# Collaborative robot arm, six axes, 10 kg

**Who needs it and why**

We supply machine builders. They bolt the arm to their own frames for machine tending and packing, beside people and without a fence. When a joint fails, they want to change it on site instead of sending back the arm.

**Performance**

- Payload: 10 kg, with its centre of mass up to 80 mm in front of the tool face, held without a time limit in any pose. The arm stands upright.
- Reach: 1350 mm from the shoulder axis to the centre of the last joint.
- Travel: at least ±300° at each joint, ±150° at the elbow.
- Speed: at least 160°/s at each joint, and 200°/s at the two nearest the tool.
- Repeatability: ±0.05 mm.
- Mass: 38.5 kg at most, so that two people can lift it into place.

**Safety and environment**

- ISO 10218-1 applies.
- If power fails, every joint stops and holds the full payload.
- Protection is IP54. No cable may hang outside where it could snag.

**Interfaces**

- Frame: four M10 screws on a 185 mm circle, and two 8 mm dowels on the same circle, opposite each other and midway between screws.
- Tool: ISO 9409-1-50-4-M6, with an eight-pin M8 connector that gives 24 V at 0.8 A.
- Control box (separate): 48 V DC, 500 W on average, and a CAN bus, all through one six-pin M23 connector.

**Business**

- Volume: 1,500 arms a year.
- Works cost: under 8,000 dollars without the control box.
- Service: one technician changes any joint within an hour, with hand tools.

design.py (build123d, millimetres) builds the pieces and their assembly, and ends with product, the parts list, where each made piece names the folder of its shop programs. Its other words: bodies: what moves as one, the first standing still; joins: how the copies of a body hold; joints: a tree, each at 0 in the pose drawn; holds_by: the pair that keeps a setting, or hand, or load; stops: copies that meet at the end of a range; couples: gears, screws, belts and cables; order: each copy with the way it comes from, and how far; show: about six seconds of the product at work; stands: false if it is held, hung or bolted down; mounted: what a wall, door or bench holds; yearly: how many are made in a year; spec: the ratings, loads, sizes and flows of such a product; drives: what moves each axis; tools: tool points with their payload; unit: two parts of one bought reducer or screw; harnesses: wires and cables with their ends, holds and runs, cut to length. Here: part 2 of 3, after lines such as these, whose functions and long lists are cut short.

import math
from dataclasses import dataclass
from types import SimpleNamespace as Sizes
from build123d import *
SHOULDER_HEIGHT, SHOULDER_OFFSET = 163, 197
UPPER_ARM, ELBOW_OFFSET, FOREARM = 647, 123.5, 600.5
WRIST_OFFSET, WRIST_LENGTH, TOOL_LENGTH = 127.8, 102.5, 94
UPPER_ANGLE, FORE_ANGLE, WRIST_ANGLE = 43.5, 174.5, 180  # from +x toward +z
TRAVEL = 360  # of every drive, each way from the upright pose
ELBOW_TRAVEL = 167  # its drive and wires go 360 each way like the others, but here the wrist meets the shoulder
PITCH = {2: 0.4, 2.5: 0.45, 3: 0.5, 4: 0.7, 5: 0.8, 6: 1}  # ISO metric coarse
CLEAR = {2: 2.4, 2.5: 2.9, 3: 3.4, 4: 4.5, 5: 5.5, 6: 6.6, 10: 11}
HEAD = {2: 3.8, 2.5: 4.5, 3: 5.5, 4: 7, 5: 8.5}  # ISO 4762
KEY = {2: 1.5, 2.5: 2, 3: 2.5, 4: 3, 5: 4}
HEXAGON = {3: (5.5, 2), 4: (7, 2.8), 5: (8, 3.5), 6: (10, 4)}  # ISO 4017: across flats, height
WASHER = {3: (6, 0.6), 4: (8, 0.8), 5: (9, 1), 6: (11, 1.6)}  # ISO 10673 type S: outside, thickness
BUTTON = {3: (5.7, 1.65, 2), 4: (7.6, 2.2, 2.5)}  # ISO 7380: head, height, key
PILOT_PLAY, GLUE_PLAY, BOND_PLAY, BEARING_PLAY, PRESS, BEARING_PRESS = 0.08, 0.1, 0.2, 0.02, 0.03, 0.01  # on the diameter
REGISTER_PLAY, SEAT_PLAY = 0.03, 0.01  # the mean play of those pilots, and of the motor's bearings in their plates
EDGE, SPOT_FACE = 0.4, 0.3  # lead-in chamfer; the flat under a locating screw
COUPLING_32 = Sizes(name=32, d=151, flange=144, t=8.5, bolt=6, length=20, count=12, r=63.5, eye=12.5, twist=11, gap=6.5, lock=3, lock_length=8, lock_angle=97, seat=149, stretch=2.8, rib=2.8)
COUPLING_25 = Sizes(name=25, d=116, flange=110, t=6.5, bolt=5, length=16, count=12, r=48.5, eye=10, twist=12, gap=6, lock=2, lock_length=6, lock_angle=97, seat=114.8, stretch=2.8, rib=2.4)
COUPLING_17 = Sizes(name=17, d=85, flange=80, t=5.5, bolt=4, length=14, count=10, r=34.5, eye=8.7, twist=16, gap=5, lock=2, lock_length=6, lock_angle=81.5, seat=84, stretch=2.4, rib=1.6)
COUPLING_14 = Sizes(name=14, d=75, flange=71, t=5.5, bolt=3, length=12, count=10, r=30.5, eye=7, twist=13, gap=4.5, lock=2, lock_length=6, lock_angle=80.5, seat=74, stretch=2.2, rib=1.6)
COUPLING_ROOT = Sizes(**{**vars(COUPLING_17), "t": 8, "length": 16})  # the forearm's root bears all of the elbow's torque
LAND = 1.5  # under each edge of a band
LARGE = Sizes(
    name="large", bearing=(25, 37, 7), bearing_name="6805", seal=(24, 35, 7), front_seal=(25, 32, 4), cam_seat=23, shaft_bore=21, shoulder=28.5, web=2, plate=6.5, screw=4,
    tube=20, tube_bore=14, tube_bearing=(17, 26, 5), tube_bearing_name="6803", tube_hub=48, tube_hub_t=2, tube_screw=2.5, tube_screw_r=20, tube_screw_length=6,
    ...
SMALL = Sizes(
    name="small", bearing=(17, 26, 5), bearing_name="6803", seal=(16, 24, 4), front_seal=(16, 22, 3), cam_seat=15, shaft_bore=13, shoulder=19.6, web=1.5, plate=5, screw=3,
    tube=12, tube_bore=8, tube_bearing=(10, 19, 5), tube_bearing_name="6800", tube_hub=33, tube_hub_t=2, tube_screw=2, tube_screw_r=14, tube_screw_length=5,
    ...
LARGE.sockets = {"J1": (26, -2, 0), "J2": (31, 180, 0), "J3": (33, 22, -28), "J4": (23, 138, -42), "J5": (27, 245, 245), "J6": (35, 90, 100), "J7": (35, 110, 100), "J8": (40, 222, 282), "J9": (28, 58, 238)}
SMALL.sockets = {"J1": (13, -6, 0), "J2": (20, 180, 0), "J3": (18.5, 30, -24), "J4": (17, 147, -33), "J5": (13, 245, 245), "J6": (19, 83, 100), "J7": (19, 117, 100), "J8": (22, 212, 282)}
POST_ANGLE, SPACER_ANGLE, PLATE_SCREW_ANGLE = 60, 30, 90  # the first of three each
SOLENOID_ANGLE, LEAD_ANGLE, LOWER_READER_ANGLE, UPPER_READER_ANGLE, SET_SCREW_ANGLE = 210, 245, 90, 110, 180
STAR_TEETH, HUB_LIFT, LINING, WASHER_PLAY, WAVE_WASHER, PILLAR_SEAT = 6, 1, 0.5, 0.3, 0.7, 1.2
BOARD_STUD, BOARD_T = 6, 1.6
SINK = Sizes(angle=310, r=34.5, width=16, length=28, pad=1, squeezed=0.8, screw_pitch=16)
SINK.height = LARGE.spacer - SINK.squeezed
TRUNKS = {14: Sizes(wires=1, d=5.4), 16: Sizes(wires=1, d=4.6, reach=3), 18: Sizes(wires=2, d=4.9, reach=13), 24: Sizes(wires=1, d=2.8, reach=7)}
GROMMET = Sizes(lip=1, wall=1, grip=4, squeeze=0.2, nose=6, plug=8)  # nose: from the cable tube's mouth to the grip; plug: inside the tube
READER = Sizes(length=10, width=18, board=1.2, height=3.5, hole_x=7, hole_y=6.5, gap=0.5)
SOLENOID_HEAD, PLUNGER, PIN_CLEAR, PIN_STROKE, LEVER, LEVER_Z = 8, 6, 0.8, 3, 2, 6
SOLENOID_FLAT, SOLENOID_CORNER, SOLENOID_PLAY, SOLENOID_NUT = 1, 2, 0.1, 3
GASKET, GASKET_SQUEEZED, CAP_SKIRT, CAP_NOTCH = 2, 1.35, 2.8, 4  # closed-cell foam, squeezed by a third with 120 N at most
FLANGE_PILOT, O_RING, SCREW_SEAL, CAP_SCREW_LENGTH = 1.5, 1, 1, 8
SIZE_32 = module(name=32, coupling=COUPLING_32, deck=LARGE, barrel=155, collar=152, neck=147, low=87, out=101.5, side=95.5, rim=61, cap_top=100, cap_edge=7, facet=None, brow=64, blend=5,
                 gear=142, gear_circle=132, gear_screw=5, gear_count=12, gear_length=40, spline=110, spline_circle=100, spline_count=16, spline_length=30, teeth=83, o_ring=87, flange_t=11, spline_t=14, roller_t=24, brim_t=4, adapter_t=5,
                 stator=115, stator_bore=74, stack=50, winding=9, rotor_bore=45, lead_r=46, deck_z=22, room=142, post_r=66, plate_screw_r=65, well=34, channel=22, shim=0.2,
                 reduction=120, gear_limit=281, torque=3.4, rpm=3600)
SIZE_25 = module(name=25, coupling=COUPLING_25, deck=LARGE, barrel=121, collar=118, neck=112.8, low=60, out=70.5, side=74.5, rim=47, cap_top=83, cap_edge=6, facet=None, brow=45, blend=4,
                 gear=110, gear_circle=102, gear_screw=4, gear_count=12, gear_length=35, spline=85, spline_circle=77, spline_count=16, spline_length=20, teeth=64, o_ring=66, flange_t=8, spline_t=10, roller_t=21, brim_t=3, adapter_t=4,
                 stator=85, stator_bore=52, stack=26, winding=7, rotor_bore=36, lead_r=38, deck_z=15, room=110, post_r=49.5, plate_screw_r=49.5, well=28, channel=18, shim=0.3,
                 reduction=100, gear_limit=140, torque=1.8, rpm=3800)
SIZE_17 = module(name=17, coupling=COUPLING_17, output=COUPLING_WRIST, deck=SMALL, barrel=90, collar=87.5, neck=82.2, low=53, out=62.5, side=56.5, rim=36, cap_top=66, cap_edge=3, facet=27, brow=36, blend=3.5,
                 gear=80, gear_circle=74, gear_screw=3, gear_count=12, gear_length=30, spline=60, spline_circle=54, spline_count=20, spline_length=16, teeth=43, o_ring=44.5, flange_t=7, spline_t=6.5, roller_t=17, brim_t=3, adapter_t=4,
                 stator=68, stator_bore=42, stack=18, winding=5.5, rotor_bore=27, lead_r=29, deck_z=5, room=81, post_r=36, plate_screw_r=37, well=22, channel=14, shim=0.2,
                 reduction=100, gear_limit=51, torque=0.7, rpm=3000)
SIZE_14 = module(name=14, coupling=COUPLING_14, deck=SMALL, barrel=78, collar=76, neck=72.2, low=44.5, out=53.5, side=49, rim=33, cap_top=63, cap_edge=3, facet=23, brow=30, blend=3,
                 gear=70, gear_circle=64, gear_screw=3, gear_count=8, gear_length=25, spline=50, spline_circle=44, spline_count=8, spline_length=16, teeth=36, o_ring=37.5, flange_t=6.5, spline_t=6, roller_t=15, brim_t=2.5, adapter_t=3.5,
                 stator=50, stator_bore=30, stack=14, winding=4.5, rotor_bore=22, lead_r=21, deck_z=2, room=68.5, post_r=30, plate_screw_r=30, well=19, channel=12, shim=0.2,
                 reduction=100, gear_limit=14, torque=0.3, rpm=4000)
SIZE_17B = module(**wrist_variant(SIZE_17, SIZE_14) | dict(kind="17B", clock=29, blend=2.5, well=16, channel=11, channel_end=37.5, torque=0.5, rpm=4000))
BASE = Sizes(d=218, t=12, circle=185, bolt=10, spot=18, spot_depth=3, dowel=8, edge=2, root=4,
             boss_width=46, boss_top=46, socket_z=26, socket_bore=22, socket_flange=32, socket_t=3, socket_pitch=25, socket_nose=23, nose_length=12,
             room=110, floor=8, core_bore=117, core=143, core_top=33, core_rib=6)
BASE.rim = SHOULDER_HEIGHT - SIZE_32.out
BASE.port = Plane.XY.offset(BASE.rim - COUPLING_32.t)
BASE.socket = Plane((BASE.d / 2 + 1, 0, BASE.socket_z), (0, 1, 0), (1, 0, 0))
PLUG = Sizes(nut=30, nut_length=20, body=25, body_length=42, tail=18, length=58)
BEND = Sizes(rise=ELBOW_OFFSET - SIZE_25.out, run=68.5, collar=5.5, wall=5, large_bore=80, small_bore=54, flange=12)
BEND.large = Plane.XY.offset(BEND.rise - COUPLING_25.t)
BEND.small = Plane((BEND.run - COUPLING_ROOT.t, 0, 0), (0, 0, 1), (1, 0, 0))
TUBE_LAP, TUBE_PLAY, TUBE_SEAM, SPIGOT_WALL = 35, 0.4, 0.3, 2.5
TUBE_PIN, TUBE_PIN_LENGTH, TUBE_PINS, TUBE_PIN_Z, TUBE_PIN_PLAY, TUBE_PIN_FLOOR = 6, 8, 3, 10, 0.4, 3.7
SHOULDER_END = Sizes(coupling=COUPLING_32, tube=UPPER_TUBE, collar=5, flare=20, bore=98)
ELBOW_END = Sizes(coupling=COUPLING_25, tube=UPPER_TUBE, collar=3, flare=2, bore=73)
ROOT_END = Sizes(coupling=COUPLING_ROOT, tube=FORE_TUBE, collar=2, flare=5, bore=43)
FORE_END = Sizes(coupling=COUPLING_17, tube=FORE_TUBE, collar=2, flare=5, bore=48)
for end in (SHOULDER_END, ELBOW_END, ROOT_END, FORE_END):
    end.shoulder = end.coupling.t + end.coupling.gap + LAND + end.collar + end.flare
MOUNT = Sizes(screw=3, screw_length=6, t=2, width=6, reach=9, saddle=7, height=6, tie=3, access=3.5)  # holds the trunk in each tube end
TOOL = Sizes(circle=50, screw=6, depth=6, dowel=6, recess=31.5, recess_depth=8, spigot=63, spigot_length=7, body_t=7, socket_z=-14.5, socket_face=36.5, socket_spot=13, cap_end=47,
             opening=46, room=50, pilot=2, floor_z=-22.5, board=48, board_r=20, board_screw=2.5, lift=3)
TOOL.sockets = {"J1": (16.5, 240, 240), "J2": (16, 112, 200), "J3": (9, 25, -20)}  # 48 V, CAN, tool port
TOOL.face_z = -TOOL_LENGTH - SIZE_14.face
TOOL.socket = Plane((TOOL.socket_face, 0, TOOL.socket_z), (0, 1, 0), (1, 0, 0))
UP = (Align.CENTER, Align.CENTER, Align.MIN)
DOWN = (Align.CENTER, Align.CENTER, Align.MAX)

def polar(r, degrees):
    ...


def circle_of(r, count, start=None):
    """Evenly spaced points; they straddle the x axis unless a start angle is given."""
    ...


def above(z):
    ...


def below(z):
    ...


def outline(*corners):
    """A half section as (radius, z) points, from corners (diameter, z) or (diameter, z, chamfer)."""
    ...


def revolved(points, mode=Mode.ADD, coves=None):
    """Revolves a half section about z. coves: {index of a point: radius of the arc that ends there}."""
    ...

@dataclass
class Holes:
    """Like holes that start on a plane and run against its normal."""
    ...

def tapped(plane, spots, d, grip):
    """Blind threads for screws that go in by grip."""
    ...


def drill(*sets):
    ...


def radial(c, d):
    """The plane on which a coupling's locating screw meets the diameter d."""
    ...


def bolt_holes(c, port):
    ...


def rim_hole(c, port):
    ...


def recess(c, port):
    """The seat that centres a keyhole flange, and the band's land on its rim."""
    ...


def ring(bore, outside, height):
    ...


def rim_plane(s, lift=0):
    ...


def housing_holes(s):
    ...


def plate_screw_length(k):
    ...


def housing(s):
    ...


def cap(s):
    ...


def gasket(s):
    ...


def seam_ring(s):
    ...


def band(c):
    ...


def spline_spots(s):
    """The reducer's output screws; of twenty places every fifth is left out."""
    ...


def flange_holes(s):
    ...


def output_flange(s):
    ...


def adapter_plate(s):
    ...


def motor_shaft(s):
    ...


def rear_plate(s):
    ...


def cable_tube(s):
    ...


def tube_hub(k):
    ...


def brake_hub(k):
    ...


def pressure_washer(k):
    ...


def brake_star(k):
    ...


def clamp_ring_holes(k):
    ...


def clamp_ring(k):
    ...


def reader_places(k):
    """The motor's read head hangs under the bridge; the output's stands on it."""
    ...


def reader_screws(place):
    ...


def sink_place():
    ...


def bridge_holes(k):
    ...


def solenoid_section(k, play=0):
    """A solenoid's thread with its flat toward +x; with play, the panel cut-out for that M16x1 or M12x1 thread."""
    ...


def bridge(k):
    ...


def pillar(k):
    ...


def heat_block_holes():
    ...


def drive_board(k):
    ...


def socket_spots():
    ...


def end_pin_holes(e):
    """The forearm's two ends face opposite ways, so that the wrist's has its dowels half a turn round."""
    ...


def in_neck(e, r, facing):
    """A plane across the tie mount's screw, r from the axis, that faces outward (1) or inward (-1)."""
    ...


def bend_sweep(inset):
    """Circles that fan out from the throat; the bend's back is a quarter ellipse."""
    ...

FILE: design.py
def bend_skin(stock=0):
    with BuildPart() as skin:
        add(bend_sweep(0))
        for end in skin.faces().filter_by(GeomType.PLANE):
            extrude(end, BEND.collar + stock)
    return skin.part


def bend_room(past=1):
    """The hollow behind the two bolt flanges, with their bores."""
    with BuildPart() as room:
        add(bend_sweep(BEND.wall))
        split(bisect_by=BEND.large.offset(-BEND.flange), keep=Keep.BOTTOM)
        split(bisect_by=BEND.small.offset(-BEND.flange), keep=Keep.BOTTOM)
        for port, c, bore in ((BEND.large, COUPLING_25, BEND.large_bore), (BEND.small, COUPLING_ROOT, BEND.small_bore)):
            with Locations(port.offset(c.t + past)):
                Cylinder(bore / 2, c.t + BEND.flange + past + 2, align=DOWN)
    return room.part


def make_elbow_bend():
    with BuildPart() as part:
        add(bend_skin())
        add(bend_room(), mode=Mode.SUBTRACT)
        for port, c in ((BEND.large, COUPLING_25), (BEND.small, COUPLING_ROOT)):
            recess(c, port)
            drill(bolt_holes(c, port), rim_hole(c, port))
    return part.part


def turned_rim(c, z):
    """Corners from a port's outside over the band's land to the floor of its recess, at z."""
    top = z + c.t
    return [(c.d, top - LAND), (c.seat, top - LAND), (c.seat, top), (c.flange, top, EDGE), (c.flange, z)]


def tool_body_outline():
    c, low, pilot = COUPLING_14, -TOOL.body_t - TOOL.pilot, TOOL.room - PILOT_PLAY
    return outline((TOOL.opening, low, EDGE), (pilot, low, EDGE), (pilot, -TOOL.body_t), (c.d, -TOOL.body_t, EDGE), *turned_rim(c, 0), (TOOL.opening, 0, EDGE))


def tool_body_holes():
    c = COUPLING_14
    return [Holes(above(0), circle_of(c.r, c.count), c.bolt, TOOL.body_t, PITCH[c.bolt]), Holes(above(0), circle_of(c.r, c.count, 0)[1:], CLEAR[3], TOOL.body_t, countersink=7.1)]


def make_tool_body():
    with BuildPart() as part:
        revolved(tool_body_outline())
        drill(*tool_body_holes(), rim_hole(COUPLING_14, above(0)))
    return part.part


def tool_flange_outline():
    face, d, spigot = TOOL.face_z, COUPLING_14.d, TOOL.spigot - 0.02
    return outline((0, face + TOOL.recess_depth), (TOOL.recess, face + TOOL.recess_depth), (TOOL.recess, face, EDGE), (spigot, face, 0.8), (spigot, face + TOOL.spigot_length),
                   (d, face + TOOL.spigot_length, 1.5), (d, -TOOL.body_t, EDGE), (TOOL.room, -TOOL.body_t, EDGE), (TOOL.room, TOOL.floor_z), (0, TOOL.floor_z))


def tool_board_spots():
    return circle_of(TOOL.board_r, 3)


def tool_flange_holes():
    c, face = COUPLING_14, below(TOOL.face_z)
    return Sizes(screws=Holes(face, circle_of(TOOL.circle / 2, 4), TOOL.screw, TOOL.depth + 1, PITCH[TOOL.screw], blind=True),
                 dowel=Holes(face, [(TOOL.circle / 2, 0)], TOOL.dowel, TOOL.depth, blind=True, reamed=True),
                 body=tapped(above(-TOOL.body_t), circle_of(c.r, c.count, 0)[1:], 3, 12.2 - TOOL.body_t),
                 board=tapped(above(TOOL.floor_z), tool_board_spots(), TOOL.board_screw, 8 - BOARD_T - TOOL.lift),
                 socket=Holes(TOOL.socket.offset(1), [(0, 0)], 8, (c.d - TOOL.room) / 2 + 0.5, 0.5, counterbore=(TOOL.socket_spot, 1)))


def make_tool_flange():
    with BuildPart() as part:
        revolved(tool_flange_outline())
        drill(*vars(tool_flange_holes()).values())
    return part.part


def make_tool_board():
    with BuildPart() as part:
        Cylinder(TOOL.board / 2, BOARD_T, align=UP)
        drill(Holes(above(BOARD_T), tool_board_spots(), TOOL.board_screw + 0.2, BOARD_T))
    return part.part


# ================================================================ bought units
ROLLER_PLAY, FLEX_WALL = 0.06, 0.6


def raceway(s, play):
    """Corners of the V on which the crossed rollers run, from the front."""
    d, middle, size = s.spline + play, s.roller_z + s.roller_t / 2, s.roller_t / 6
    return [(d, middle - size), (d + 2 * size, middle), (d, middle + size)]


def gear_holes(s, t):
    return Holes(above(t), circle_of(s.gear_circle / 2, s.gear_count), CLEAR[s.gear_screw], s.roller_t)


def roller_threads(s):
    return tapped(below(s.roller_z), spline_spots(s), s.gear_screw, s.spline_length - s.spline_t - s.flange_t + s.ahead + s.gear_screw + 0.2)


def ring_groove(bore, z, into):
    """Corners of an O-ring's groove in the face at z, from the inside out."""
    outside, floor = bore + 2.8 * O_RING, z + into * 0.8 * O_RING
    return [(bore, z), (bore, floor), (outside, floor), (outside, z)]


def circular_spline(s):
    with BuildPart() as part:
        revolved(outline((s.teeth, s.spline_z), *ring_groove(s.o_ring, s.spline_z, 1), (s.spline, s.spline_z, EDGE), (s.spline, s.roller_z), (s.teeth, s.roller_z)))
        drill(Holes(above(s.roller_z), spline_spots(s), CLEAR[s.gear_screw], s.spline_t))
    return part.part


def roller_inner(s):
    with BuildPart() as part:
        revolved(outline((s.teeth + 2, s.roller_z), (s.spline, s.roller_z), *raceway(s, 0), (s.spline, s.brim_z), (s.teeth + 2, s.brim_z)))
        drill(roller_threads(s))
    return part.part


def roller_outer(s):
    bore, d = s.spline + ROLLER_PLAY, s.gear - REGISTER_PLAY
    with BuildPart() as part:
        revolved(outline((d, s.roller_z + 1, 0.2), (bore, s.roller_z + 1), *raceway(s, ROLLER_PLAY), (bore, s.brim_z), (d, s.brim_z)))
        drill(gear_holes(s, s.brim_z))
    return part.part


def flexspline(s):
    # Hat-shaped; drawn round and without its teeth
    d, brim, top = s.teeth - 0.2, s.spline + 2, s.adapter_z - 0.5
    with BuildPart() as part:
        revolved(outline((d - 2 * FLEX_WALL, s.cam_z), (d, s.cam_z), (d, top - FLEX_WALL), (brim, top - FLEX_WALL), (brim, s.brim_z), (s.gear - REGISTER_PLAY, s.brim_z),
                         (s.gear - REGISTER_PLAY, s.adapter_z, EDGE), *ring_groove(s.brim_ring, s.adapter_z, -1)[::-1], (brim, s.adapter_z), (brim, top), (d - 2 * FLEX_WALL, top)))
        drill(gear_holes(s, s.adapter_z))
    return part.part


def wave_generator(s):
    """The motor shaft ends against its hard nose, on which the front seal runs."""
    # The elliptical cam with its flexible bearing, drawn round
    k, d, end = s.deck, s.teeth - 0.3 - 2 * FLEX_WALL, s.cam_z + s.cam_t
    nose, tip = k.front_seal[0], s.spline_z + FLANGE_PILOT - k.front_seal[2]
    with BuildPart() as part:
        revolved(outline((k.cam_seat, s.cam_z), (k.shaft_bore, s.cam_z), (k.shaft_bore, tip), (nose - 1.4, tip), (nose, tip + 1.4), (nose, s.cam_z), (0.72 * d, s.cam_z), (0.72 * d, s.cam_z + 0.5),
                         (d, s.cam_z + 0.5), (d, end - 0.5), (0.72 * d, end - 0.5), (0.72 * d, end), (k.cam_seat, end, 0.2)))
    return part.part


def stator(s):
    """z = 0 at the front of the iron; the potted windings stand out at both ends."""
    inner, outer, end = s.stator_bore + 2, s.stator - 4, s.stack + s.winding
    with BuildPart() as part:
        revolved(outline((s.stator_bore, 0), (inner, 0), (inner, -s.winding, 1), (outer, -s.winding, 1), (outer, 0), (s.stator - BOND_PLAY, 0), (s.stator - BOND_PLAY, s.stack, EDGE),
                         (outer, s.stack), (outer, end, 0.5), (inner, end, 1), (inner, s.stack), (s.stator_bore, s.stack)))
    return part.part


def rotor(s):
    return ring(s.rotor_bore, s.stator_bore - 1.2, s.stack)


def bearing_split(size):
    return size[0] + 0.32 * (size[1] - size[0])


def inner_ring(size):
    return ring(size[0], bearing_split(size), size[2])


def outer_ring(size):
    bore, (_, d, width) = bearing_split(size) + 0.5, size
    with BuildPart() as part:
        revolved(outline((bore, 0), (d, 0, 0.3), (d, width, 0.3), (bore, width)))
    return part.part


def shaft_seal(bore, d, width):
    with BuildPart() as part:
        revolved(outline((bore, 0.5), (bore + 2, 0.5), (bore + 3, width - 1.2), (d - 2.4, width - 1.2), (d - 2.4, 0), (d + 0.1, 0), (d + 0.1, width, EDGE), (bore + 1, width), (bore, 1.5)))
    return part.part


def wave_washer(k):
    # Drawn as the room that it takes when fitted
    return ring(k.bearing[1] - 4.5, k.bearing[1] - 0.8, WAVE_WASHER)


def brake_spring(s):
    # Drawn as the room that it takes when fitted
    return ring(s.deck.hub_pilot + 0.2, s.deck.hub, s.deck.spring_t - s.shim)


def brake_shim(s):
    return ring(s.deck.hub_pilot, s.deck.hub, s.shim)


def lining(k):
    return ring(k.hub_pilot, k.hub - 0.5, LINING)


def solenoid_drop(k):
    """How far the solenoid's barrel and its lifted pin reach down from the top of the bridge."""
    pin = k.bridge_t + k.pillar_length - HUB_LIFT - k.hub_t - LINING - k.star_t - PIN_CLEAR
    return pin - 0.5, pin


def solenoid_thread(k):
    return k.bridge_t + SOLENOID_NUT + 1


def solenoid(k):
    barrel, thread, core = solenoid_drop(k)[0], solenoid_thread(k), k.solenoid - 1.2
    with BuildPart() as part:
        revolved(outline((0, -barrel), (core, -barrel, 0.8), (core, -thread - 0.6), (k.solenoid, -thread), (k.solenoid, 0), (0, 0)))
        extrude(solenoid_section(k), -barrel, mode=Mode.INTERSECT)
        with BuildSketch():
            RegularPolygon(k.solenoid_hex / 2, 6, major_radius=False, rotation=30)
        extrude(amount=2)
        Cylinder(k.solenoid / 2, SOLENOID_HEAD, align=UP)
        Cylinder(k.pin / 2 + 0.03, barrel, align=DOWN, mode=Mode.SUBTRACT)
        Cylinder(0.8 * k.pin + 0.03, PLUNGER + PIN_STROKE, align=DOWN, mode=Mode.SUBTRACT)
        Cylinder(k.pin / 2 + 0.03, SOLENOID_HEAD, align=UP, mode=Mode.SUBTRACT)
        with Locations((0, 0, LEVER_Z - PIN_STROKE - LEVER)):
            Box(k.solenoid, LEVER + 0.4, SOLENOID_HEAD, align=(Align.MIN, Align.CENTER, Align.MIN), mode=Mode.SUBTRACT)
    return part.part


def solenoid_nut_thread(k):
    return Holes(above(SOLENOID_NUT), [(0, 0)], k.solenoid, SOLENOID_NUT, 1)


def solenoid_nut(k):
    with BuildPart() as part:
        with BuildSketch():
            RegularPolygon(k.solenoid_hex / 2, 6, major_radius=False, rotation=30)
        extrude(amount=SOLENOID_NUT)
        drill(solenoid_nut_thread(k))
    return part.part


def brake_pin(k):
    """Drawn lifted, as with power on; the solenoid's spring drops it between the star's teeth. With the cap off, a finger lifts it by its lever."""
    with BuildPart() as part:
        Cylinder(k.pin / 2, solenoid_drop(k)[1], align=DOWN)
        chamfer(part.edges().sort_by(Axis.Z)[0], EDGE)
        Cylinder(0.8 * k.pin, PLUNGER, align=DOWN)
        Cylinder(k.pin / 2, SOLENOID_HEAD, align=UP)
        with Locations(Plane((0, 0, LEVER_Z), z_dir=(1, 0, 0))):
            Cylinder(LEVER / 2, k.disc / 2 + 1.5 - k.pin_r, align=UP)
    return part.part


def motor_ring(k):
    return ring(k.hub_pilot, k.hub, k.ring_t)


def set_screw_thread(k):
    """For an ISO 4026 M2x3, which ends 0.5 below the surface when its tip is on the cable tube."""
    return Holes(Plane((k.tube_bearing[0] / 2 + 3.5, 0, 2.6), (0, 0, 1), (1, 0, 0)), [(0, 0)], 2, 4, PITCH[2])


def output_ring(k):
    bore, low = k.tube_bearing[0], READER.height + READER.gap
    nose, thread = bearing_split(k.tube_bearing), set_screw_thread(k)
    hub = 2 * thread.plane.origin.X
    with BuildPart() as part:
        revolved(outline((bore, 0, 0.2), (nose, 0), (nose, 0.6), (hub, 0.6), (hub, low), (k.hub, low), (k.hub, low + 2.5), (bore, low + 2.5)))
        drill(thread)
    return part.part


def make_set_screw():
    with BuildPart() as part:
        revolved(outline((0, -3), (2, -3, 0.24), (2, 0), (0, 0)))
        with BuildSketch():
            RegularPolygon(0.45, 6, major_radius=False)
        extrude(amount=-1.2, mode=Mode.SUBTRACT)
    return part.part


def make_thermal_pad():
    with BuildPart() as part:
        Box(SINK.width, SINK.length, SINK.pad, align=UP)
    return part.part


def sleeve(gauge, start, sense):
    """Corners of a grommet's tip, from its outside to its bore. A tie squeezes it onto the wires, from start on."""
    bore, end = TRUNKS[gauge].d - GROMMET.squeeze, start + sense * GROMMET.grip
    return [(bore + 2 * GROMMET.wall, start), (bore + 2 * GROMMET.wall, end), (bore, end, 0.3), (bore, start)]


def board_grommet(k, gauge):
    """Slit, and closed round the wires once their plug is through the hole; z = 0 at the board's underside."""
    waist, lip, bore = k.grommet + GROMMET.squeeze, k.grommet + 2 * GROMMET.lip, k.grommet - 2 * GROMMET.wall
    low, high = -GROMMET.lip, BOARD_T + GROMMET.lip
    with BuildPart() as part:
        revolved(outline((bore, low), (lip, low, 0.7), (lip, 0), (waist, 0), (waist, BOARD_T), (lip, BOARD_T), (lip, high, EDGE), (k.grommet, high),
                         *sleeve(gauge, BOARD_T + TRUNKS[gauge].reach, 1), (bore, high)))
    return part.part


def tube_grommet(k, gauge):
    """Slit likewise, and pressed into the cable tube's mouth, which lies on z = 0."""
    d, rim, bore = k.tube_bore + 2 * GROMMET.squeeze, k.tube_bearing[0], k.grommet - 2 * GROMMET.wall
    with BuildPart() as part:
        revolved(outline((bore, GROMMET.plug), (d, GROMMET.plug, 0.7), (d, 0), (rim, 0), (rim, -GROMMET.lip, EDGE), (k.grommet, -GROMMET.lip),
                         *sleeve(gauge, -GROMMET.nose, -1), (bore, -GROMMET.lip)))
    return part.part


def make_read_head():
    with BuildPart() as part:
        Box(READER.length, READER.width, READER.board, align=(Align.MIN, Align.CENTER, Align.MIN))
        Box(READER.length, 2 * READER.hole_y - 5, READER.height, align=(Align.MIN, Align.CENTER, Align.MIN))
        drill(Holes(above(READER.board), [(READER.hole_x, y) for y in (-READER.hole_y, READER.hole_y)], 2.2, READER.board))
    return part.part


def standoff_thread(d, length):
    return Holes(above(length), [(0, 0)], d, 2.5 * d, PITCH[d])


def standoff(d, length, stud):
    with BuildPart() as part:
        with BuildSketch():
            RegularPolygon((2 * d - 1) / 2, 6, major_radius=False, rotation=30)
        extrude(amount=length)
        Cylinder(d / 2, stud, align=DOWN)
        drill(standoff_thread(d, length))
    return part.part


def o_ring(bore):
    with BuildPart() as part:
        Torus((bore + O_RING) / 2, O_RING / 2)
    return part.part


def make_tube_dowel():
    with BuildPart() as part:
        revolved(outline((0, 0), (TUBE_PIN, 0, 0.6), (TUBE_PIN, TUBE_PIN_LENGTH, 0.6), (0, TUBE_PIN_LENGTH)))
    return part.part


def cap_screw(d, length):
    with BuildPart() as part:
        revolved(outline((0, -length), (d, -length, min(0.12 * d, 0.6)), (d, 0), (HEAD[d], 0), (HEAD[d], d, 0.1 * d), (0, d)))
        with BuildSketch(above(d)):
            RegularPolygon(KEY[d] / 2, 6, major_radius=False)
        extrude(amount=-0.55 * d, mode=Mode.SUBTRACT)
    return part.part


def button_screw(d, length):
    head, height, key = BUTTON[d]
    with BuildPart() as part:
        with BuildSketch(Plane.XZ):
            with BuildLine():
                Polyline((0.4 * d, height), (0, height), (0, 0), (head / 2, 0), (head / 2, 0.15 * height))
                RadiusArc((0.4 * d, height), (head / 2, 0.15 * height), d)
            make_face()
        revolve()
        revolved(outline((0, -length), (d, -length, 0.12 * d), (d, 0), (0, 0)))
        with BuildSketch(above(height)):
            RegularPolygon(key / 2, 6, major_radius=False)
        extrude(amount=-0.6 * height, mode=Mode.SUBTRACT)
    return part.part


def screw_seal(d):
    return ring(d, 2 * d, SCREW_SEAL)


def coupling_bolt(c):
    """z = 0 under its captive washer, which spans the keyhole's slot at 160 to 230 MPa."""
    (flats, height), (washer, t) = HEXAGON[c.bolt], WASHER[c.bolt]
    with BuildPart() as part:
        revolved(outline((0, t - c.length), (c.bolt, t - c.length, min(0.12 * c.bolt, 0.6)), (c.bolt, 0), (washer, 0), (washer, t), (0, t)))
        with BuildSketch(above(t)):
            RegularPolygon(flats / 2, 6, major_radius=False, rotation=30)
        extrude(amount=height)
    return part.part


def make_base_socket():
    with BuildPart() as part:
        with BuildSketch():
            RectangleRounded(BASE.socket_flange, BASE.socket_flange, 3.5)
        extrude(amount=BASE.socket_t)
        Cylinder(BASE.socket_nose / 2, BASE.socket_t + 4 + BASE.nose_length, align=UP)
        Cylinder(BASE.socket_bore / 2 - 0.2, BASE.nose_length, align=DOWN)
        drill(Holes(above(BASE.socket_t), socket_spots(), CLEAR[3], BASE.socket_t))
    return part.part


def make_base_plug():
    """z = 0 at the mouth of its coupling nut."""
    with BuildPart() as part:
        revolved(outline((0, BASE.nose_length), (BASE.socket_nose, BASE.nose_length), (BASE.socket_nose, 0), (PLUG.nut, 0, 1), (PLUG.nut, PLUG.nut_length, 1), (PLUG.body, PLUG.nut_length),
                         (PLUG.body, PLUG.body_length), (PLUG.tail, PLUG.body_length + 5), (PLUG.tail, PLUG.length, 1.5), (0, PLUG.length)))
        with PolarLocations(PLUG.nut / 2 + 1, 12):
            Cylinder(2, PLUG.nut_length, align=UP, mode=Mode.SUBTRACT)
    return part.part


def make_tool_socket():
    with BuildPart() as part:
        with BuildSketch():
            RegularPolygon(5, 6, major_radius=False)
        extrude(amount=2)
        Cylinder(4, 7, align=DOWN)
        Cylinder(4, 8, align=UP)
    return part.part


def make_tool_socket_cap():
    height = TOOL.cap_end - TOOL.socket_face - 2
    with BuildPart() as part:
        revolved(outline((0, 7), (8, 7), (8, 0), (12, 0, EDGE), (12, height, 0.8), (0, height)))
        with PolarLocations(6.2, 18):
            Cylinder(0.5, height, align=UP, mode=Mode.SUBTRACT)
    return part.part


def make_tie_mount():
    """Its foot lies on z = 0, with the screw at the origin; the wires run along x over its saddle."""
    with BuildPart() as part:
        with BuildSketch():
            with Locations((MOUNT.reach / 2, 0)):
                SlotCenterToCenter(MOUNT.reach, MOUNT.width)
            Circle(MOUNT.screw / 2 + 0.1, mode=Mode.SUBTRACT)
        extrude(amount=MOUNT.t)
        with Locations((MOUNT.reach, 0, 0)):
            Box(MOUNT.saddle, MOUNT.width, MOUNT.height, align=UP)
        with Locations((MOUNT.reach, 0, MOUNT.height - 1.5)):
            Box(MOUNT.tie, MOUNT.width, MOUNT.t, align=DOWN, mode=Mode.SUBTRACT)
    return part.part


def make_tool_board_spacer():
    return ring(TOOL.board_screw + 0.2, 5, TOOL.lift)


def make_tool_body_screw():
    """ISO 10642 M3x12."""
    with BuildPart() as part:
        revolved(outline((0, -12), (3, -12, 0.3), (3, -1.86), (6.72, 0), (0, 0)))
        with BuildSketch():
            RegularPolygon(1, 6, major_radius=False)
        extrude(amount=-1.3, mode=Mode.SUBTRACT)
    return part.part

# ================================================================ the pieces of each size
def make_adapter_plate_32():
    return adapter_plate(SIZE_32)


def make_adapter_plate_25():
    return adapter_plate(SIZE_25)


def make_adapter_plate_17():
    return adapter_plate(SIZE_17)


def make_adapter_plate_14():
    return adapter_plate(SIZE_14)


def make_band_32():
    return band(COUPLING_32)


def make_band_25():
    return band(COUPLING_25)


def make_band_17():
    return band(COUPLING_17)


def make_band_14():
    return band(COUPLING_14)


def make_brake_hub_large():
    return brake_hub(LARGE)


def make_brake_hub_small():
    return brake_hub(SMALL)


def make_brake_star_large():
    return brake_star(LARGE)


def make_brake_star_small():
    return brake_star(SMALL)


def make_bridge_large():
    return bridge(LARGE)


def make_bridge_small():
    return bridge(SMALL)


def make_cable_tube_32():
    return cable_tube(SIZE_32)


def make_cable_tube_25():
    return cable_tube(SIZE_25)


def make_cable_tube_17():
    return cable_tube(SIZE_17)


def make_cable_tube_14():
    return cable_tube(SIZE_14)


def make_cap_32():
    return cap(SIZE_32)


def make_cap_25():
    return cap(SIZE_25)


def make_cap_17():
    return cap(SIZE_17)


def make_cap_14():
    return cap(SIZE_14)


def make_cap_seal_32():
    return gasket(SIZE_32)


def make_cap_seal_25():
    return gasket(SIZE_25)


def make_cap_seal_17():
    return gasket(SIZE_17)


def make_cap_seal_14():
    return gasket(SIZE_14)


def make_clamp_ring_large():
    return clamp_ring(LARGE)


def make_clamp_ring_small():
    return clamp_ring(SMALL)


def make_drive_board_large():
    return drive_board(LARGE)


def make_drive_board_small():
    return drive_board(SMALL)


def make_housing_32():
    return housing(SIZE_32)


def make_housing_25():
    return housing(SIZE_25)


def make_housing_17():
    return housing(SIZE_17)


def make_housing_17b():
    return housing(SIZE_17B)


def make_housing_14():
    return housing(SIZE_14)


def make_motor_shaft_32():
    return motor_shaft(SIZE_32)


def make_motor_shaft_25():
    return motor_shaft(SIZE_25)


def make_motor_shaft_17():
    return motor_shaft(SIZE_17)


def make_motor_shaft_14():
    return motor_shaft(SIZE_14)


def make_output_flange_32():
    return output_flange(SIZE_32)


def make_output_flange_25():
    return output_flange(SIZE_25)


def make_output_flange_17():
    return output_flange(SIZE_17)


def make_output_flange_17b():
    return output_flange(SIZE_17B)


def make_output_flange_14():
    return output_flange(SIZE_14)


def make_rear_plate_32():
    return rear_plate(SIZE_32)


def make_rear_plate_25():
    return rear_plate(SIZE_25)


def make_rear_plate_17():
    return rear_plate(SIZE_17)


def make_rear_plate_14():
    return rear_plate(SIZE_14)


def make_seam_ring_32():
    return seam_ring(SIZE_32)


def make_seam_ring_25():
    return seam_ring(SIZE_25)


def make_seam_ring_17():
    return seam_ring(SIZE_17)


def make_seam_ring_17b():
    return seam_ring(SIZE_17B)


def make_seam_ring_14():
    return seam_ring(SIZE_14)


def make_tube_hub_large():
    return tube_hub(LARGE)


def make_tube_hub_small():
    return tube_hub(SMALL)


def make_bridge_pillar_large():
    return pillar(LARGE)


def make_bridge_pillar_small():
    return pillar(SMALL)


def make_pressure_washer_large():
    return pressure_washer(LARGE)


def make_pressure_washer_small():
    return pressure_washer(SMALL)


def make_bearing_6805_inner():
    return inner_ring(LARGE.bearing)


def make_bearing_6805_outer():
    return outer_ring(LARGE.bearing)


def make_bearing_6803_inner():
    return inner_ring(SMALL.bearing)


def make_bearing_6803_outer():
    return outer_ring(SMALL.bearing)


def make_bearing_6800_inner():
    return inner_ring(SMALL.tube_bearing)


def make_bearing_6800_outer():
    return outer_ring(SMALL.tube_bearing)


def make_brake_pin_large():
    return brake_pin(LARGE)


def make_brake_pin_small():
    return brake_pin(SMALL)


def make_brake_solenoid_large():
    return solenoid(LARGE)


def make_brake_solenoid_small():
    return solenoid(SMALL)


def make_solenoid_nut_large():
    return solenoid_nut(LARGE)


def make_solenoid_nut_small():
    return solenoid_nut(SMALL)


def make_brake_spring_32():
    return brake_spring(SIZE_32)


def make_brake_spring_25():
    return brake_spring(SIZE_25)


def make_brake_spring_17():
    return brake_spring(SIZE_17)


def make_brake_spring_17b():
    return brake_spring(SIZE_17B)


def make_brake_spring_14():
    return brake_spring(SIZE_14)


def make_cap_post_65():
    return standoff(LARGE.screw, SIZE_32.post, LARGE.stud)


def make_cap_post_55():
    return standoff(LARGE.screw, SIZE_25.post, LARGE.stud)


def make_cap_post_50():
    return standoff(SMALL.screw, SIZE_14.post, SMALL.stud)


def make_cap_screw_large():
    return button_screw(LARGE.screw, CAP_SCREW_LENGTH)


def make_cap_screw_small():
    return button_screw(SMALL.screw, CAP_SCREW_LENGTH)


def make_cap_screw_seal_large():
    return screw_seal(LARGE.screw)


def make_cap_screw_seal_small():
    return screw_seal(SMALL.screw)


def make_circular_spline_32():
    return circular_spline(SIZE_32)


def make_circular_spline_25():
    return circular_spline(SIZE_25)


def make_circular_spline_17():
    return circular_spline(SIZE_17)


def make_circular_spline_14():
    return circular_spline(SIZE_14)


def make_crossed_roller_inner_32():
    return roller_inner(SIZE_32)


def make_crossed_roller_inner_25():
    return roller_inner(SIZE_25)


def make_crossed_roller_inner_17():
    return roller_inner(SIZE_17)


def make_crossed_roller_inner_14():
    return roller_inner(SIZE_14)


def make_crossed_roller_outer_32():
    return roller_outer(SIZE_32)


def make_crossed_roller_outer_25():
    return roller_outer(SIZE_25)


def make_crossed_roller_outer_17():
    return roller_outer(SIZE_17)


def make_crossed_roller_outer_14():
    return roller_outer(SIZE_14)


def make_flange_o_ring_32():
    return o_ring(SIZE_32.o_ring)


def make_flange_o_ring_25():
    return o_ring(SIZE_25.o_ring)


def make_flange_o_ring_17():
    return o_ring(SIZE_17.o_ring)


def make_flange_o_ring_14():
    return o_ring(SIZE_14.o_ring)


def make_flexspline_32():
    return flexspline(SIZE_32)


def make_flexspline_25():
    return flexspline(SIZE_25)


def make_flexspline_17():
    return flexspline(SIZE_17)


def make_flexspline_14():
    return flexspline(SIZE_14)


def make_motor_encoder_ring_large():
    return motor_ring(LARGE)


def make_motor_encoder_ring_small():
    return motor_ring(SMALL)


def make_output_encoder_ring_large():
    return output_ring(LARGE)


def make_output_encoder_ring_small():
    return output_ring(SMALL)


def make_rotor_32():
    return rotor(SIZE_32)


def make_rotor_25():
    return rotor(SIZE_25)


def make_rotor_17():
    return rotor(SIZE_17)


def make_rotor_17b():
    return rotor(SIZE_17B)


def make_rotor_14():
    return rotor(SIZE_14)


def make_shaft_seal_large():
    return shaft_seal(*LARGE.seal)


def make_shaft_seal_small():
    return shaft_seal(*SMALL.seal)


def make_stator_32():
    return stator(SIZE_32)


def make_stator_25():
    return stator(SIZE_25)


def make_stator_17():
    return stator(SIZE_17)


def make_stator_17b():
    return stator(SIZE_17B)


def make_stator_14():
    return stator(SIZE_14)


def make_wave_generator_32():
    return wave_generator(SIZE_32)


def make_wave_generator_25():
    return wave_generator(SIZE_25)


def make_wave_generator_17():
    return wave_generator(SIZE_17)


def make_wave_generator_14():
    return wave_generator(SIZE_14)


def make_wave_washer_large():
    return wave_washer(LARGE)


def make_wave_washer_small():
    return wave_washer(SMALL)


def make_brake_lining_large():
    return lining(LARGE)


def make_brake_lining_small():
    return lining(SMALL)


def make_brim_o_ring_32():
    return o_ring(SIZE_32.brim_ring)


def make_brim_o_ring_25():
    return o_ring(SIZE_25.brim_ring)


def make_brim_o_ring_17():
    return o_ring(SIZE_17.brim_ring)


def make_brim_o_ring_14():
    return o_ring(SIZE_14.brim_ring)


def make_front_seal_large():
    return shaft_seal(*LARGE.front_seal)


def make_front_seal_small():
    return shaft_seal(*SMALL.front_seal)


def make_board_grommet_18():
    return board_grommet(LARGE, 18)


def make_board_grommet_16():
    return board_grommet(LARGE, 16)


def make_board_grommet_24():
    return board_grommet(SMALL, 24)


def make_tube_grommet_18():
    return tube_grommet(LARGE, 18)


def make_tube_grommet_16():
    return tube_grommet(LARGE, 16)


def make_tube_grommet_24():
    return tube_grommet(SMALL, 24)


def make_board_spacer_large():
    return standoff(3, LARGE.spacer, BOARD_STUD)


def make_board_spacer_small():
    return standoff(3, SMALL.spacer, BOARD_STUD)


def make_brake_shim_32():
    return brake_shim(SIZE_32)


def make_brake_shim_25():
    return brake_shim(SIZE_25)


def make_brake_shim_small():
    return brake_shim(SIZE_14)


def make_coupling_bolt_m4_long():
    return coupling_bolt(COUPLING_ROOT)


def make_screw_m2_5x6():
    return cap_screw(2.5, 6)


def make_screw_m2_5x25():
    return cap_screw(2.5, 25)


def make_screw_m4x30():
    return cap_screw(4, 30)


def make_coupling_bolt_m3():
    return coupling_bolt(COUPLING_14)


def make_coupling_bolt_m4():
    return coupling_bolt(COUPLING_17)


def make_coupling_bolt_m5():
    return coupling_bolt(COUPLING_25)


def make_coupling_bolt_m6():
    return coupling_bolt(COUPLING_32)


def make_screw_m2x4():
    return cap_screw(2, 4)


def make_screw_m2x5():
    return cap_screw(2, 5)


def make_screw_m2x6():
    return cap_screw(2, 6)


def make_screw_m2x8():
    return cap_screw(2, 8)


def make_screw_m2_5x8():
    return cap_screw(2.5, 8)


def make_screw_m3x6():
    return cap_screw(3, 6)


def make_screw_m3x8():
    return cap_screw(3, 8)


def make_screw_m3x10():
    return cap_screw(3, 10)


def make_screw_m3x12():
    return cap_screw(3, 12)


def make_screw_m3x16():
    return cap_screw(3, 16)


def make_screw_m3x25():
    return cap_screw(3, 25)


def make_screw_m3x30():
    return cap_screw(3, 30)


def make_screw_m4x16():
    return cap_screw(4, 16)


def make_screw_m4x20():
    return cap_screw(4, 20)


def make_screw_m4x35():
    return cap_screw(4, 35)


def make_screw_m5x30():
    return cap_screw(5, 30)


def make_screw_m5x40():
    return cap_screw(5, 40)


# ================================================================ where everything stands
X, Y, Z = Vector(1, 0, 0), Vector(0, 1, 0), Vector(0, 0, 1)
FLIP = Rot(180, 0, 0)


def heading(degrees):
    x, z = polar(1, degrees)
    return Vector(x, 0, z)


def lift(z):
    return Pos(0, 0, z)


def point(frame, x=0, y=0, z=0):
    return [round(v, 3) for v in (frame * Pos(x, y, z)).position]


def way(frame, x=0, y=0, z=0):
    return [round(v, 6) for v in ((frame * Pos(x, y, z)).position - frame.position).normalized()]


def seats(frame, holes, lift_by=0):
    """Places for the screws of a set of holes, with their heads lift_by above its plane."""
    return [frame * holes.plane.location * Pos(x, y, lift_by) * Rot(0, 0, math.degrees(math.atan2(y, x))) for x, y in holes.spots]


def three(frame, r, start, z):
    return [frame * Rot(0, 0, start + 120 * n) * Pos(r, 0, z) for n in range(3)]


shoulder = Vector(0, SHOULDER_OFFSET, SHOULDER_HEIGHT)
elbow = shoulder + heading(UPPER_ANGLE) * UPPER_ARM
wrist = elbow - Y * ELBOW_OFFSET + heading(FORE_ANGLE) * FOREARM
J1 = Plane(Z * SHOULDER_HEIGHT, Y, Z).location
J2 = Plane(shoulder, heading(UPPER_ANGLE), Y).location
J3 = Plane(elbow, -heading(UPPER_ANGLE), Y).location
ELBOW_BEND = Plane(elbow - Y * ELBOW_OFFSET, heading(FORE_ANGLE), Y).location
J4 = Plane(wrist, -heading(FORE_ANGLE), -Y).location
J5 = Plane(wrist + Y * WRIST_OFFSET, -Y, -heading(WRIST_ANGLE)).location * lift(-SIZE_17B.port_z)
J6 = Plane(wrist + Y * WRIST_OFFSET + heading(WRIST_ANGLE) * WRIST_LENGTH, -heading(WRIST_ANGLE), heading(WRIST_ANGLE - 90)).location
TOOL_END = J6 * lift(SIZE_14.face) * Rot(0, 0, 180)

# gauge: of the trunk through the cable tube
# body: carries the housing; output: carries the flange, which is bolted on at port; angle: of the joint as drawn, from the upright pose
MODULES = [
    Sizes(name="J1", joint="base", size=SIZE_32, frame=J1, body="shoulder", output="base", port=BASE.port.location, angle=0, travel=TRAVEL, peak=433, speed=178, gauge=18),
    Sizes(name="J2", joint="shoulder", size=SIZE_32, frame=J2, body="upper arm", output="shoulder", port=J1 * SIZE_32.port.location, angle=90 - UPPER_ANGLE, travel=TRAVEL, peak=433, speed=178, gauge=18),
    Sizes(name="J3", joint="elbow", size=SIZE_25, frame=J3, body="upper arm", output="forearm", port=ELBOW_BEND * BEND.large.location, angle=UPPER_ANGLE - FORE_ANGLE, travel=ELBOW_TRAVEL, peak=204, speed=223, gauge=16),
    Sizes(name="J4", joint="wrist 1", size=SIZE_17, frame=J4, body="forearm", output="wrist 1", port=J5 * SIZE_17B.port.location, angle=WRIST_ANGLE - FORE_ANGLE, travel=TRAVEL, peak=70, speed=178, gauge=24),
    Sizes(name="J5", joint="wrist 2", size=SIZE_17B, frame=J5, body="wrist 1", output="wrist 2", port=J6 * SIZE_14.port.location, angle=90, travel=TRAVEL, peak=50, speed=237, gauge=24),
    Sizes(name="J6", joint="wrist 3", size=SIZE_14, frame=J6, body="wrist 2", output="tool", port=TOOL_END, angle=0, travel=TRAVEL, peak=36, speed=237, gauge=24),
]
LINKS = ["base", "shoulder", "upper arm", "forearm", "wrist 1", "wrist 2", "tool"]
places, bodies, joins, order = {}, {link: [] for link in LINKS}, [], []


def put(piece, body, *where):
    """Puts copies of a piece on a body, and gives their names."""
    first = len(places.setdefault(piece, [])) + 1
    places[piece] += where
    names = [f"{piece}-{first + n}" for n in range(len(where))]
    bodies.setdefault(body, []).extend(names)
    return names


def screws(d, length, body, where):
    return put(f"Screw M{d}x{length}", body, *where)


def join(first, second, how):
    joins.append([first[0], second[0], how])


def step(names, source=None, travel=0):
    return {"put": names, "from": source, "travel": travel} if source else {"put": names}


def group(name, *steps):
    order.append({"group": name, "steps": list(steps)})
    return ["@" + name]


def bearing(name, place, inner_body, outer_body):
    return put(f"Bearing {name} inner", inner_body, place), put(f"Bearing {name} outer", outer_body, place)


def bolt_name(c):
    return f"Coupling bolt M{c.bolt}" + " long" * (c is COUPLING_ROOT)


def shim_name(s):
    return f"Brake shim {s.name if s.deck is LARGE else s.deck.name}"


def standing_bolts(c, port, body):
    return step(put(bolt_name(c), body, *seats(port, bolt_holes(c, above(0)), c.t)), way(port, z=1), 2 * c.length)


def couple(names, c, port, body, side):
    """Steps that close a keyhole coupling. side is 1 if the keyhole flange is brought to the bolts, and -1 if the bolts are brought to it."""
    # The bolts are drawn tight. They stand a turn out until the flange is twisted home, and are then tightened through the seam
    lock = port * radial(c, c.d - 2 * SPOT_FACE).location
    return [{**step(names, way(port, z=side), 40), "turn": {"at": point(port), "axis": way(port, z=1), "angle": -side * c.twist}},
            step(screws(c.lock, c.lock_length, body, [lock]), way(lock, z=1), 15)]


def heat_path(m, place):
    """Steps that put the heat block and its pad on a bridge."""
    foot, rear = place * lift(LARGE.bridge_t), way(place, z=1)
    block, pad = put("Heat block", m.body, foot), put("Thermal pad", m.body, foot * lift(SINK.height))
    join(pad, block, "glue")
    return [step(block, rear, 20), step(screws(3, 10, m.body, seats(foot, heat_block_holes(), LARGE.bridge_t)), way(place, z=-1), 20), step(pad, rear, 15)]


def build_module(m):
    """Places a joint module's pieces and builds it aside, up to its board and posts and the grommets of its trunk."""
    s, k, frame, body, out, spin = m.size, m.size.deck, m.frame, m.body, m.output, m.name + " rotor"
    n, front, rear, far = s.name, way(frame, z=-1), way(frame, z=1), s.out + s.cap_top
    turned = m.port * lift(-s.face)  # the module's frame, turned with its output
    clocked = turned * Rot(0, 0, s.clock)

    m.housing = put(f"Housing {s.kind}", body, frame)
    m.stator = put(f"Stator {s.kind}", body, frame * lift(s.iron_z))
    plate = put(f"Rear plate {n}", body, frame * lift(s.deck_z))
    shaft = put(f"Motor shaft {n}", spin, frame)
    m.rotor = put(f"Rotor {s.kind}", spin, frame * lift(s.iron_z))
    front_inner, front_outer = bearing(k.bearing_name, frame * lift(s.seat_z - k.bearing[2]), spin, body)
    rear_inner, rear_outer = bearing(k.bearing_name, frame * lift(s.rear_bearing_z), spin, body)
    adapter = put(f"Adapter plate {n}", body, frame * lift(s.seat_z))
    seal = put(f"Shaft seal {k.name}", body, frame * lift(s.seat_z - k.bearing[2] - k.web - k.seal[2]))
    m.cam, m.flexspline, m.spline = put(f"Wave generator {n}", spin, frame), put(f"Flexspline {n}", body, frame), put(f"Circular spline {n}", out, clocked)
    reducer = m.cam + m.flexspline + put(f"Crossed roller outer {n}", body, frame) + put(f"Crossed roller inner {n}", out, clocked) + m.spline
    tube, tube_foot = put(f"Cable tube {n}", out, turned * lift(s.tube_z)), put(f"Tube hub {k.name}", out, turned * lift(s.tube_z))

    clamp_at, bridge_at = frame * lift(s.clamp_z), frame * lift(s.bridge_z)
    hub, clamp = put(f"Brake hub {k.name}", spin, frame * lift(s.top_z + HUB_LIFT)), put(f"Clamp ring {k.name}", spin, clamp_at)
    fast_ring = put(f"Motor encoder ring {k.name}", spin, clamp_at * lift(k.clamp_t - 1))
    slow_ring = put(f"Output encoder ring {k.name}", out, bridge_at * lift(k.bridge_t) * Rot(0, 0, SET_SCREW_ANGLE))
    m.bridge = put(f"Bridge {k.name}", body, bridge_at)
    tube_inner, tube_outer = bearing(k.tube_bearing_name, bridge_at * lift(k.bridge_t - k.tube_bearing[2]), out, body)
    m.reader_at = [bridge_at * place for place in reader_places(k)]
    m.readers = put("Read head", body, *m.reader_at)
    m.solenoid_at = bridge_at * Rot(0, 0, SOLENOID_ANGLE) * Pos(k.pin_r, 0, k.bridge_t)
    m.solenoid = put(f"Brake solenoid {k.name}", body, m.solenoid_at) + put(f"Brake pin {k.name}", m.name + " brake pin", m.solenoid_at)
    m.board = put(f"Drive board {k.name}", body, frame * lift(s.board_z))
    flange, front_seal = put(f"Output flange {s.kind}", out, m.port), put(f"Front seal {k.name}", out, turned * lift(s.spline_z + FLANGE_PILOT) * FLIP)
    slide = put(f"Seam ring {s.kind}", body, frame * lift(-s.low) * FLIP)
    washer = put(f"Pressure washer {k.name}", spin, frame * lift(s.star_z + k.star_t + LINING))
    linings = [put(f"Brake lining {k.name}", spin, frame * lift(s.star_z + z)) for z in (-LINING, k.star_t)]
    m.grommets = [put(f"Board grommet {m.gauge}", body, frame * lift(s.board_z)), put(f"Tube grommet {m.gauge}", out, turned * lift(s.tube_z))]
    set_screw_at = bridge_at * lift(k.bridge_t) * Rot(0, 0, SET_SCREW_ANGLE) * set_screw_thread(k).plane.offset(-0.5 - BEARING_PLAY / 2).location

    for pair in ((m.stator, m.housing), (m.rotor, shaft), (front_outer, adapter), (rear_outer, plate), (tube_outer, m.bridge), (tube, tube_foot), (fast_ring, clamp), *zip(linings, (hub, washer))):
        join(*pair, "glue")
    for pair in ((front_inner, shaft), (rear_inner, shaft), (seal, adapter), (front_seal, flange), (m.cam, shaft), (hub, shaft), (slide, m.housing), *zip(m.grommets, (m.board, tube))):
        join(*pair, "press")

    spindle = group(m.name + " rotor", step(shaft), step(m.rotor, rear, far), step(front_inner + front_outer, front, 60), step(rear_inner + rear_outer, rear, 40))
    sealed_plate = group(m.name + " adapter", step(adapter), step(seal, front, 15))
    sealed_flange = group(m.name + " flange", step(flange), step(front_seal, rear, 15))
    cable_way = group(m.name + " cable tube", step(tube), step(tube_foot, front, 15))
    sensors = group(m.name + " bridge", step(m.bridge), step(tube_inner + tube_outer, rear, 15),
                    step(m.readers[:1], front, 15), step(screws(2, 4, body, reader_screws(m.reader_at[0])), front, 15),
                    step(m.readers[1:], rear, 15), step(screws(2, 4, body, reader_screws(m.reader_at[1])), rear, 15), step(m.solenoid, rear, 30),
                    step(put(f"Solenoid nut {k.name}", body, m.solenoid_at * lift(-k.bridge_t - SOLENOID_NUT)), front, 30),
                    *(heat_path(m, bridge_at * sink_place()) if k is LARGE else []))
    spline_holes, hub_holes = flange_holes(s)
    ring_on, ring_in = ([], [step(slide, front, 20)]) if s.necked else ([step(slide, front, 20)], [])
    # The reducer is put in one step. Its cam is pressed on first, with the shaft backed from the rear, and the rest slides over it into the housing's bore
    m.unit = group(
        m.name, step(m.housing), *ring_on, step(m.stator, front, far),
        step(plate, rear, s.cap_top), step(screws(k.screw, plate_screw_length(k), body, seats(frame, housing_holes(s).deck, k.plate)), rear, s.cap_top),
        step(put(f"Wave washer {k.name}", body, frame * lift(s.top_z - k.web - WAVE_WASHER)), front, far), step(spindle, front, far), step(sealed_plate, front, s.out),
        step(put(f"Brim O-ring {n}", body, frame * lift(s.adapter_z - 0.4 * O_RING)), front, s.out),
        step(reducer, front, s.out), step(screws(s.gear_screw, s.gear_length, body, seats(frame, housing_holes(s).gear, s.seat_z - s.roller_z - 1)), front, s.out), *ring_in,
        step(put(f"Flange O-ring {n}", out, turned * lift(s.spline_z + 0.4 * O_RING)), front, 40), step(sealed_flange, front, 40),
        step(screws(s.gear_screw, s.spline_length, out, seats(m.port, spline_holes, -spline_holes.counterbore[1])), front, 50),
        *[step(layer, rear, s.cap_top) for layer in (hub, linings[0], put(f"Brake star {k.name}", spin, frame * lift(s.star_z)), linings[1], washer,
                                                     put(f"Brake spring {s.kind}", spin, clamp_at * lift(-k.spring_t)), put(shim_name(s), spin, clamp_at * lift(-s.shim)), clamp)],
        step(screws(k.small_screw, k.brake_screw_length, spin, seats(clamp_at, clamp_ring_holes(k)[0])), rear, s.cap_top), step(fast_ring, rear, s.cap_top),
        step(cable_way, front, far), step(screws(k.tube_screw, k.tube_screw_length, out, seats(m.port, hub_holes, k.tube_hub_t)), front, 20),
        step(put(f"Bridge pillar {k.name}", body, *three(frame, k.pillar_r, k.pillar_angle, s.top_z)), rear, s.cap_top), step(sensors, rear, s.cap_top),
        step(screws(k.pillar_screw, k.pillar_screw_length, body, seats(bridge_at, bridge_holes(k)[0])), rear, s.cap_top),
        step(slow_ring, rear, s.cap_top), step(put("Set screw", out, set_screw_at), way(set_screw_at, z=1), 5),
        step(put(f"Board spacer {k.name}", body, *three(frame, k.spacer_r, SPACER_ANGLE, s.bridge_z + k.bridge_t)), rear, s.cap_top),
        step(put(f"Cap post {s.post:.0f}", body, *three(frame, s.post_r, POST_ANGLE, s.top_z)), rear, s.cap_top),
        step(m.board, rear, s.cap_top), step(screws(3, 6, body, three(frame, k.spacer_r, SPACER_ANGLE, s.board_z + BOARD_T)), rear, s.cap_top),
        step(m.grommets[0], rear, 30), step(m.grommets[1], front, 20), standing_bolts(s.coupling, frame * s.port.location, body))


def seam(m):
    """The band over a module's output coupling. It turns with the rim, which grips it dry."""
    return trim(m.size.output, m.port, m.output)


def trim(c, port, body):
    """The band over the spanner's slot of a coupling, captive by its rib."""
    # It is parked beside the slot until the bolts are tight, and then stretched over it
    return {"put": put(f"Band {c.name}", body, port * lift(c.t)), "in_place": "opened"}


def build_tube(name, body, near, far):
    """A tube with its two bonded and dowelled ends, each given as piece, sizes and port, and a tie mount screwed into each end."""
    tube = put(name, body, near[2] * lift(near[1].shoulder + TUBE_SEAM))
    steps, mounts = [step(tube)], []
    for piece, e, port in (near, far):
        fitting = put(piece, body, port)
        join(fitting, tube, "glue")
        steps.append(step(fitting, way(port, z=-1), 50))
        for hole in end_pin_holes(e):
            seat, = seats(port, hole, -TUBE_PIN_LENGTH)
            dowel = put("Tube dowel", body, seat)
            join(dowel, tube, "glue")
            join(dowel, fitting, "press")
            steps.append(step(dowel, way(seat, z=1), 15))
        foot = port * in_neck(e, math.sqrt(e.bore**2 - MOUNT.width**2) / 2, -1).location
        mount = put("Tie mount", body, foot)
        steps += [step(mount, way(foot, z=1), 10), step(screws(MOUNT.screw, MOUNT.screw_length, body, [foot * lift(MOUNT.t)]), way(foot, z=1), 10)]
        mounts.append(Sizes(name=mount[0], saddle=foot * Pos(MOUNT.reach, 0, MOUNT.height)))
    return group(name.lower(), *steps), mounts


def close_module(m):
    s, rear = m.size, way(m.frame, z=1)
    return [step(put(f"Cap seal {s.name}", m.body, m.frame * rim_plane(s, (GASKET_SQUEEZED - GASKET) / 2).location), rear, s.cap_top),
            step(put(f"Cap {s.name}", m.body, m.frame), rear, s.cap_top),
            step(put(f"Cap screw seal {s.deck.name}", m.body, *three(m.frame, s.post_r, POST_ANGLE, s.cap_top - CAP_NOTCH)), rear, 20),
            step(put(f"Cap screw {s.deck.name}", m.body, *three(m.frame, s.post_r, POST_ANGLE, s.cap_top - CAP_NOTCH + SCREW_SEAL)), rear, 20)]


for each in MODULES:
    build_module(each)
M1, M2, M3, M4, M5, M6 = MODULES
UPPER_FOOT, UPPER_HEAD = J2 * SIZE_32.port.location, J3 * SIZE_25.port.location
FORE_FOOT, FORE_HEAD = ELBOW_BEND * BEND.small.location, J4 * SIZE_17.port.location
upper_arm, upper_mounts = build_tube("Upper tube", "upper arm", ("Shoulder tube end", SHOULDER_END, UPPER_FOOT), ("Elbow tube end", ELBOW_END, UPPER_HEAD))
forearm, fore_mounts = build_tube("Forearm tube", "forearm", ("Forearm root end", ROOT_END, FORE_FOOT), ("Forearm tube end", FORE_END, FORE_HEAD))
bend = group("bend", step(put("Elbow bend", "forearm", ELBOW_BEND)), standing_bolts(COUPLING_25, M3.port, "forearm"), standing_bolts(COUPLING_ROOT, FORE_FOOT, "forearm"))

TOOL_SOCKET, BASE_SOCKET, inward = TOOL_END * TOOL.socket.location, BASE.socket.location, way(TOOL_END, z=1)

BASE_PLUG = BASE_SOCKET * lift(BASE.socket_t + 4)
tool_end = group(
    "tool end", step(put("Tool flange", "tool", TOOL_END)), step(put("Tool socket", "tool", TOOL_SOCKET), way(TOOL_SOCKET, z=1), 20),
    step(put("Tool socket cap", "tool", TOOL_SOCKET * lift(2)), way(TOOL_SOCKET, z=1), 20),
    step(put("Tool board spacer", "tool", *seats(TOOL_END, tool_flange_holes().board)), inward, 30), step(put("Tool board", "tool", TOOL_END * lift(TOOL.floor_z + TOOL.lift)), inward, 30),
    step(screws(TOOL.board_screw, 8, "tool", seats(TOOL_END, tool_flange_holes().board, TOOL.lift + BOARD_T)), inward, 30),
    step(put("Tool body", "tool", TOOL_END), inward, 30), step(put("Tool body screw", "tool", *seats(TOOL_END, tool_body_holes()[1], -0.2)), inward, 30),
    standing_bolts(COUPLING_14, TOOL_END, "tool"))
